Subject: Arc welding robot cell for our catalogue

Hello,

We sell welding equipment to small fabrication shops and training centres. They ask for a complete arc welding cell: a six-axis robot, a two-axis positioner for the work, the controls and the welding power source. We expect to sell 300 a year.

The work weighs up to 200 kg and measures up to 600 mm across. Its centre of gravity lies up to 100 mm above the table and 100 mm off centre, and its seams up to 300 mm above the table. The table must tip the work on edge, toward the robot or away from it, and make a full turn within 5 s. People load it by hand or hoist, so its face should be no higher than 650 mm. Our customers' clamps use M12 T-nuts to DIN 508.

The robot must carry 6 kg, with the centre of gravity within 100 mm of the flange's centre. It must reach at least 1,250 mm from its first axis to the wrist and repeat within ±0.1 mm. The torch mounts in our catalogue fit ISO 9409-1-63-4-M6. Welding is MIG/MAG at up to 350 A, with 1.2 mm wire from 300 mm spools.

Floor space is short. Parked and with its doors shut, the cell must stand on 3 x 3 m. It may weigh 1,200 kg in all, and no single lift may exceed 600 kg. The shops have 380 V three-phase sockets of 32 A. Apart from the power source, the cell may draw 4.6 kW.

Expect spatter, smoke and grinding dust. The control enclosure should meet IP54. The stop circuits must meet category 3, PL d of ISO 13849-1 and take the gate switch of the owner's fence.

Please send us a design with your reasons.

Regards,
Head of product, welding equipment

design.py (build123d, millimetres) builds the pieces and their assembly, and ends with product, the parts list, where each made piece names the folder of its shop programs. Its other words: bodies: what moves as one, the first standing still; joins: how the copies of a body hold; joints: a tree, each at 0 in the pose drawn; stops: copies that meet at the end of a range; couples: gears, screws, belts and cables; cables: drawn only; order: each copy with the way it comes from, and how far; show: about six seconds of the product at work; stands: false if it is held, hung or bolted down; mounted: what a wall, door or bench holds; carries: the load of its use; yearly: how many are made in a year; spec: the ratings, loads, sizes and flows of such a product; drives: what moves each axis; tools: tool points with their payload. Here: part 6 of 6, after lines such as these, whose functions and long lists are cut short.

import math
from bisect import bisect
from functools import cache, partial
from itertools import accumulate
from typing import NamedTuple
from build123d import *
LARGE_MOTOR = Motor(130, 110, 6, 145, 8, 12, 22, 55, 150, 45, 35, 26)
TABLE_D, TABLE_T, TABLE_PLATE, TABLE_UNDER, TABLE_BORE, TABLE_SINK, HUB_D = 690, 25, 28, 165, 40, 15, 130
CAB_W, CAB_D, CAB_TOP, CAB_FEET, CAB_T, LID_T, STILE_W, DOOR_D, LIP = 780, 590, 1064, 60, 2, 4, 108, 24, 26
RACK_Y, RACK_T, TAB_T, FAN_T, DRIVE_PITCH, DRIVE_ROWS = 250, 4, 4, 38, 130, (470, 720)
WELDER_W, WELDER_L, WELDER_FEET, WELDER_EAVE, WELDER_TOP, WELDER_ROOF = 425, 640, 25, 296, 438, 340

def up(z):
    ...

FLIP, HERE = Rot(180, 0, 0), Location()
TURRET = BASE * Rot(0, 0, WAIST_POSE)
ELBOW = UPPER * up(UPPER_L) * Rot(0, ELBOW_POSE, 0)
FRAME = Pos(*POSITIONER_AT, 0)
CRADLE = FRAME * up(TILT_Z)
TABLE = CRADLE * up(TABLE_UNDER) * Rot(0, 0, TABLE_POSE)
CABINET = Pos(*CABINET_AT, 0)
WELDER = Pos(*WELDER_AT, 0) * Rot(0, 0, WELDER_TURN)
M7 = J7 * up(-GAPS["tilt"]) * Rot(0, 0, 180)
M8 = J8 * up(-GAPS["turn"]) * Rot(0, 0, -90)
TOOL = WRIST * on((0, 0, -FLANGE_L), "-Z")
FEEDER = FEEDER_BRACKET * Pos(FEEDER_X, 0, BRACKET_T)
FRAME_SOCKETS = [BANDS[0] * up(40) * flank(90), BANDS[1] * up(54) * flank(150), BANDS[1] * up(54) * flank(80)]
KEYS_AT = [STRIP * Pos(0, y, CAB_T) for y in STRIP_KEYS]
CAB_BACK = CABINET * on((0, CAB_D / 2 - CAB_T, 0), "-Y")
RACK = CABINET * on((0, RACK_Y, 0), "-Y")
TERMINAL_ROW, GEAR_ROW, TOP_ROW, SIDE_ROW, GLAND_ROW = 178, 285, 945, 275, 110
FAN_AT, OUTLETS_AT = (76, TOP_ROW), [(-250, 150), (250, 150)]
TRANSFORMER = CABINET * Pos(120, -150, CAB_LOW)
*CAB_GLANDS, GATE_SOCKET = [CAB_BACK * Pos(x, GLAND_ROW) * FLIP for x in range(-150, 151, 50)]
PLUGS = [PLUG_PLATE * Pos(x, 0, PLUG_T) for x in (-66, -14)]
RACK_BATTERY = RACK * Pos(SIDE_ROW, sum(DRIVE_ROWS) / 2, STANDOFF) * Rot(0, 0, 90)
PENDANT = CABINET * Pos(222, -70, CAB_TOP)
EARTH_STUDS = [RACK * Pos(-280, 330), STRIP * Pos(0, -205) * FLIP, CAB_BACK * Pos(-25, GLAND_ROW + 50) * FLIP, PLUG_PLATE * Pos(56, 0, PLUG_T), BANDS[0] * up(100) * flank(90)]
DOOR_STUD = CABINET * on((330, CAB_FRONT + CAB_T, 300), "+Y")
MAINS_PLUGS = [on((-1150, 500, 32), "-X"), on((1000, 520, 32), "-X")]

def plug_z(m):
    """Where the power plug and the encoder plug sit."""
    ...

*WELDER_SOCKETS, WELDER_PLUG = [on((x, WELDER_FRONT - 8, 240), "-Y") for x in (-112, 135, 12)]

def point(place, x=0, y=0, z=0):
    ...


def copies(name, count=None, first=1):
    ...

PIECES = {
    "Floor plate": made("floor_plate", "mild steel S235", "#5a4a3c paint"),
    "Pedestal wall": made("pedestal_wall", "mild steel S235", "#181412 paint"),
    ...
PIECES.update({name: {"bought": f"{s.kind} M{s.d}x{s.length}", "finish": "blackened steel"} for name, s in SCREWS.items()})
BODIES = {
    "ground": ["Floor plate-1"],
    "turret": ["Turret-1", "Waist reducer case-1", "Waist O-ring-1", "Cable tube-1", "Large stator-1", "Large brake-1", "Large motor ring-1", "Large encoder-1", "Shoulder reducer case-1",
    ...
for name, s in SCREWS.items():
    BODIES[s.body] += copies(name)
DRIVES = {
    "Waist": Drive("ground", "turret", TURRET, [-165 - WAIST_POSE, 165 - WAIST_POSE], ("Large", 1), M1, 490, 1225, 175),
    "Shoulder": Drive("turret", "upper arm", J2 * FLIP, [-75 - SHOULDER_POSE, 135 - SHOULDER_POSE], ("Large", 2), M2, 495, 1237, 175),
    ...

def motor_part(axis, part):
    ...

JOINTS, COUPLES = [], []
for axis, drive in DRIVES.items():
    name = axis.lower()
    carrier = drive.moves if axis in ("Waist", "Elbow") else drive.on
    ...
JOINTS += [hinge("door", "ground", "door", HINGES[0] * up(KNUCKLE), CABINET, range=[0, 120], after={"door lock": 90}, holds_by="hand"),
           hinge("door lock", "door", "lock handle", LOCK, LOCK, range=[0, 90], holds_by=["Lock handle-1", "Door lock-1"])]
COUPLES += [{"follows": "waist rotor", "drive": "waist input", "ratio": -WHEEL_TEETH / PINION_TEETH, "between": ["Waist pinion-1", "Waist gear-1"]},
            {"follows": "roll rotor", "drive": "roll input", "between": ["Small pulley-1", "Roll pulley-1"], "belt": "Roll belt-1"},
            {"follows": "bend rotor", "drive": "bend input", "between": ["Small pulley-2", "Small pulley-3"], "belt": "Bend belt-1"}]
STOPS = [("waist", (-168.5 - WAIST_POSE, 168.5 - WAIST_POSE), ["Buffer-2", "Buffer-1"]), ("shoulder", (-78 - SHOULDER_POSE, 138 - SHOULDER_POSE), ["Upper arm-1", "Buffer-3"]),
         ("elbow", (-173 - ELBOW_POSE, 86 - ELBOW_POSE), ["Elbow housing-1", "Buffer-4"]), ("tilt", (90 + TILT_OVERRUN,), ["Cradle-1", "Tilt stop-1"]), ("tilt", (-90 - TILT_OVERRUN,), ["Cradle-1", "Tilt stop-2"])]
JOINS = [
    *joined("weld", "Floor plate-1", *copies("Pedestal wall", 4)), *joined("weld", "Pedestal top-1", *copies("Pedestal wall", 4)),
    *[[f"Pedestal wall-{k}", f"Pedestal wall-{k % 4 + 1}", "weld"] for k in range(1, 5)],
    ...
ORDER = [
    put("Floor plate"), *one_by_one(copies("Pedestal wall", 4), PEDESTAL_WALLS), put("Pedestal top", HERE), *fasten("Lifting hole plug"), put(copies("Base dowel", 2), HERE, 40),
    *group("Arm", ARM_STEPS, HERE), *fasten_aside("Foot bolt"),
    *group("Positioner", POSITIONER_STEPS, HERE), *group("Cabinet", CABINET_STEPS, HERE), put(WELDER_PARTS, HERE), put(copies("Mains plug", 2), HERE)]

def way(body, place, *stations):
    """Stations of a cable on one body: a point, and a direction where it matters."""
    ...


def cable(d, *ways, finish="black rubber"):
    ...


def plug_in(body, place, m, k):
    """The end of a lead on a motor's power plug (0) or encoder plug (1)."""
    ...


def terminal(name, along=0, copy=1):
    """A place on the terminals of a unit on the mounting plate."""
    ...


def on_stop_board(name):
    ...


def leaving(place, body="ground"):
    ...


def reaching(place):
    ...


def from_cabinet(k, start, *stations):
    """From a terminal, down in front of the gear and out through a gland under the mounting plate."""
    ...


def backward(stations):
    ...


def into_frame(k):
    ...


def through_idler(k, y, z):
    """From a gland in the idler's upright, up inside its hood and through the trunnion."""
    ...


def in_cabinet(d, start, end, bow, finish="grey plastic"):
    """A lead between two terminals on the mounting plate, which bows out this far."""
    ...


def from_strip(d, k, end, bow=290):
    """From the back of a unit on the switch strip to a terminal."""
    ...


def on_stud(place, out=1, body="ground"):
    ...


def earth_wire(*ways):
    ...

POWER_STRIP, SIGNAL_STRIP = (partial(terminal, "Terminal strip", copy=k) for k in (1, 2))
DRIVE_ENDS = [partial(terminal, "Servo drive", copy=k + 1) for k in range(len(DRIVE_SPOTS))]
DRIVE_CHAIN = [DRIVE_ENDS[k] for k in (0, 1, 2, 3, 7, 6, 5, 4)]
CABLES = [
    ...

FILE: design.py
    cable(24, way("elbow", FEEDER, (-134, 40, 46, 0.2, 1, 0.5), (-60, 125, 78), (30, 220, 25)), way("elbow", ELBOW, (62, 285, 80)), way("turret", TURRET, (290, 284, 740), (285, 292, 480)),
          way("ground", HERE, (262, -318, 690), (312, -318, 420), (356, -225, 225), (440, -130, 80), (555, -20, 26), (600, 260, 26), (730, 310, 26), (790, 0, 13)),
          way("ground", WELDER, (-200, -130, 12.5), (-108, -250, 12.5), (-112, -372, 32), (-114, -424, 165)), way("ground", WELDER * WELDER_SOCKETS[0], (0, 0, 48, 0, 0, -1))),
    cable(17, way("ground", WELDER * WELDER_SOCKETS[1], (0, 0, 48, 0, 0, 1)), way("ground", WELDER, (136, -422, 175), (112, -396, 55), (55, -325, 10), (20, -100, 10), (-120, 330, 10)),
          way("ground", HERE, (700, 450, 22), (430, 575, 22), (230, 510, 22), (240, 380, 22), (370, 180, 22), (500, 200, 40), (450, 400, 40), (270, 450, 40), (-250, 450, 22), (-420, 0, 22), (-330, -740, 22), (150, -1050, 10), (360, -1200, 40)), into_frame(2)),
    cable(14, through_idler(2, 0, -7), way("cradle", CRADLE, (160, -5, -48), (165, -60, -62), (165, -92, 0), (165, -98, TABLE_UNDER - 90, 0, 0, 1))),
    cable(9, way("ground", WELDER * WELDER_PLUG, (0, 0, 42, 0, 0, 1)), way("ground", WELDER, (-25, -405, 180), (-62, -382, 70), (-10, -345, 14), (70, -280, 6), (70, 360, 6)),
          way("ground", HERE, (720, 520, 18), (380, 598, 18), (-520, 590, 18), (-880, 260, 60)), backward(from_cabinet(4, SIGNAL_STRIP(-52)))),
    *[cable(d, from_cabinet(k, start, (x, 420, 10), (-600, y, 22), (-260, y + 60, 60), (-90, y + 40, 330)), reaching(PLUGS[k] * up(92)))
      for k, start, d, x, y in ((0, POWER_STRIP(58), 17, -1060, 560), (1, SIGNAL_STRIP(58), 12, -1010, 520))],
    *[cable(13, from_cabinet(2 + k, DRIVE_ENDS[6 + k](-55), (-900 + 50 * k, 290 - 40 * k, 8), (-640, 230 - 40 * k, 8), (-520 - 25 * k, 0, 20), (-470 - 25 * k, -740, 20), (x, -1130, 30)), into_frame(k)) for k, x in ((0, -285), (1, 330))],
    *[cable(d, way("ground", FRAME_SOCKETS[0], (x, 0, -8, 0, 0, -1)), way("ground", FRAME, (-335, 40, 115), (-415, 5, 170), (far, 0, 232)), plug_in("ground", M7, LARGE_MOTOR, k)) for k, d, x, far in ((0, 8, -4, -445), (1, 6, 4, -505))],
    *[cable(d, through_idler(1, y, 6), way("cradle", CRADLE, (140, y, 0), (100, 10 * side, -52), (88, 34 * side, -100), (86, 50 * side, z + 35)), way("cradle", M8, (-13 * side, 69, plug_z(LARGE_MOTOR)[k], side, 0, 0))) for k, d, y, side, z in ((0, 8, 5, 1, -164), (1, 6, -5, -1, -247))],
    cable(12, way("ground", PENDANT, (-20, -100, 30, 0, -1, 0)), way("ground", CABINET, (204, -306, CAB_TOP - 6), (178, -312, 760), (150, -312, 400), (70, -340, 20), (-200, -380, 8), (-320, -340, 140), (-306, -325, 420), (-326, -362, 580)),
          way("ground", KEYS_AT[6], (0, 0, 36, 0, 0, -1)), finish="#4a4030 rubber"),
    # Mains and drives
    cable(15, way("ground", KEYS_AT[0], (0, 8, -45, 0, 0, -1)), way("ground", CABINET, (-330, -160, 900), (-330, -120, 300), (-180, -10, 110), (40, 60, 105)),
          way("ground", CAB_GLANDS[5], (0, 0, -80, 0, 0, 1), (0, 0, -8, 0, 0, 1)), finish="grey plastic"),
    cable(15, way("ground", CAB_GLANDS[5], (0, 0, -8, 0, 0, 1), (0, 0, 30, 0, 0, 1)), way("ground", HERE, (-895, 400, 24), (-1020, 495, 32)), way("ground", MAINS_PLUGS[0], (0, 0, 0, 0, 0, 1))),
    cable(15, way("ground", KEYS_AT[0], (0, -8, -45, 0, 0, -1)), way("ground", CABINET, (-300, -150, 890), (-260, 20, 380)), reaching(terminal("Breaker", 25)), finish="grey plastic"),
    in_cabinet(8, terminal("Breaker", -25), terminal("Mains filter", -25), 120), in_cabinet(5, terminal("Breaker"), terminal("Power supply", -40), 320),
    *[cable(9, leaving(start), way("ground", RACK, (x, GEAR_ROW + 70, 230), (x + 90, 420, 340)), reaching(TRANSFORMER * Pos(x + 20, 0, 285)), finish="grey plastic")
      for start, x in ((terminal("Mains filter", 25), -100), (terminal("Contactor", 25), -40))],
    in_cabinet(9, terminal("Contactor", -25), terminal("Contactor", -25, 2), 140), in_cabinet(9, terminal("Contactor", 25, 2), DRIVE_CHAIN[0](10), 250),
    *[in_cabinet(11, a(35), b(55), 250) for a, b in zip(DRIVE_CHAIN, DRIVE_CHAIN[1:])], in_cabinet(6, terminal("Braking resistor"), DRIVE_ENDS[3](-60), 240),
    *[in_cabinet(8, at(-55), POWER_STRIP(40 - 20 * k), 235 + 9 * k, "orange plastic") for k, at in enumerate(DRIVE_ENDS[:6])],
    *[in_cabinet(6, at(-35), SIGNAL_STRIP(40 - 12 * k), 240 + 9 * k, "green plastic") for k, at in enumerate(DRIVE_ENDS[:6])],
    *[cable(3, way("ground", RACK_BATTERY, (-12, 22, 9, 0, 0, 1), (-12, 22, 170)), way("ground", RACK, (x, 640, 225)), reaching(at(-35)), finish="red plastic") for at, x in zip(DRIVE_ENDS[6:], (150, 235))],
    # 24 V and control
    in_cabinet(7, terminal("Power supply", -15), terminal("Fuse block", 30), 200), in_cabinet(5, terminal("Fuse block", 18), terminal("Controller", 40), 225),
    in_cabinet(5, terminal("Fuse block", -6), DRIVE_ENDS[7](10), 235), in_cabinet(5, terminal("Fuse block", -18), terminal("Safety controller", 30), 170),
    in_cabinet(5, terminal("Fuse block", -30), on_stop_board("Supply"), 285), from_strip(4, 6, terminal("Fuse block", -12), 310),
    *[cable(2, way("ground", CAB_BACK * Pos(0, y), (*FAN_AT, CAB_T + FAN_T - 2, 0, 0, 1)), way("ground", RACK * Pos(0, y), (110, 900, 170), (280, 830, 150)), reaching(terminal("Fuse block", 6 + y)), finish=f"{core} plastic")
      for y, core in ((-4, "red"), (4, "black"))],
    in_cabinet(5, terminal("Controller", -40), DRIVE_ENDS[4](10), 240), in_cabinet(6, terminal("Controller", -25), SIGNAL_STRIP(-35), 300), in_cabinet(4, terminal("Controller", 25), terminal("Safety controller", 22), 270),
    *[from_strip(4, k, terminal("Controller", 10 * k - 45)) for k in (3, 5, 6)],
    # Stop circuit
    *[from_strip(5, k, terminal("Safety controller", 18 - 4 * k), 300 + 6 * k) for k in (1, 2, 4, 6)],
    cable(6, way("ground", GATE_SOCKET, (0, 0, -45, 0, 0, -1)), way("ground", RACK, (215, 150, 90), (305, 330, 170)), reaching(terminal("Safety controller", -30)), finish="grey plastic"),
    in_cabinet(4, SIGNAL_STRIP(-60), terminal("Safety controller", -14), 190), in_cabinet(5, terminal("Safety controller", -22), on_stop_board("Safety"), 215),
    *[in_cabinet(5, on_stop_board(f"Contactor {k}"), terminal("Contactor", 0, k), 190 - 20 * k) for k in (1, 2)],
    in_cabinet(5, on_stop_board("STO"), DRIVE_ENDS[2](-15), 230), in_cabinet(5, on_stop_board("Brakes"), DRIVE_ENDS[2](-60), 225), in_cabinet(4, on_stop_board("Arc"), SIGNAL_STRIP(-43), 110),
    cable(18, way("ground", WELDER, (120, WELDER_L / 2, 300, 0, 1, 0), (125, WELDER_L / 2 + 90, 200), (140, WELDER_L / 2 + 170, 20)), way("ground", HERE, (1100, 505, 22)), way("ground", MAINS_PLUGS[1], (0, 0, 0, 0, 0, 1))),
    earth_wire(way("ground", CAB_GLANDS[5], (0, 0, -8, 0, 0, -1)), way("ground", RACK, (0, 130, 70), (-280, 150, 130), (-290, 300, 120)), on_stud(EARTH_STUDS[0], -1)),
    earth_wire(on_stud(EARTH_STUDS[0]), way("ground", CABINET, (-330, 0, 400), (-340, -200, 590)), on_stud(EARTH_STUDS[1], -1)),
    earth_wire(on_stud(EARTH_STUDS[0]), way("ground", CABINET, (-200, -30, 260), (280, -30, 160), (345, -180, 230)), on_stud(DOOR_STUD, -1, "door")),
    earth_wire(on_stud(EARTH_STUDS[0]), way("ground", CABINET, (-200, -60, 400), (-20, -150, 420)), reaching(TRANSFORMER * Pos(-95, 0, 285))),
    earth_wire(on_stud(EARTH_STUDS[2]), way("ground", HERE, (-1050, 420, 6), (-600, 545, 26), (-260, 604, 64), (-70, 500, 330)), on_stud(EARTH_STUDS[3], -1)),
    earth_wire(on_stud(EARTH_STUDS[2]), way("ground", HERE, (-960, 320, 6), (-640, 262, 16), (-500, 0, 22), (-450, -740, 22), (-230, -1180, 30)), on_stud(EARTH_STUDS[4], -1)),
]

SHOW = [
    {"move": {"waist": 35, "shoulder": 8, "elbow": -12, "roll": 45, "bend": -25, "twist": 90}, "seconds": 0.8},
    {"move": {"waist": 18, "shoulder": 28, "elbow": -8, "roll": 0, "bend": -40, "twist": 0}, "seconds": 0.8},
    {"move": {"shoulder": 30, "elbow": -3, "bend": -47}, "seconds": 0.3},
    {"move": {"waist": 2, "shoulder": 27, "elbow": 1, "bend": -48}, "seconds": 1.2, "steady": True},
    {"move": {"waist": 11, "shoulder": 9, "elbow": 19, "bend": -50, "tilt": -30}, "seconds": 0.7},
    {"move": {"shoulder": 16, "elbow": 26, "bend": -63}, "seconds": 0.3},
    {"move": {"turn": 360}, "seconds": 3.6, "steady": True},
    {"move": {"waist": 0, "shoulder": 0, "elbow": 0, "bend": 0, "tilt": 0}, "seconds": 1},
]

product = {
    "name": "Arc welding robot cell",
    "yearly": 300,
    "pieces": PIECES,
    "bodies": BODIES,
    "joins": JOINS,
    "joints": JOINTS,
    "stops": [{"joint": joint, "at": at, "between": between} for joint, ends, between in STOPS for at in ends],
    "couples": COUPLES,
    "drives": [{"joint": axis.lower(), "by": [motor_part(axis, "stator"), motor_part(axis, "rotor")], "rated": d.rated, "peak": d.peak, "speed": d.speed, "brake": True} for axis, d in DRIVES.items()],
    "tools": [{"on": "Tool flange-1", "at": point(TOOL), "payload_kg": 6}, {"on": "Table-1", "at": point(TABLE, z=TABLE_T), "payload_kg": 200}],
    "cables": CABLES,
    "order": ORDER,
    "show": SHOW,
    "carries": [{"on": ["Table-1"], "newtons": 2000}, {"on": ["Spool hub-1"], "newtons": 200}],
    "stands": False,
    "mounted": ["Floor plate-1", "Bed-1", *copies("Levelling foot", 4), *copies("Welder foot", 4)],
    # The watts are the cabinet's; the power source takes 15 kVA from its own feed.
    "spec": {"grams": 970000, "volts": 380, "watts": 4600},
}
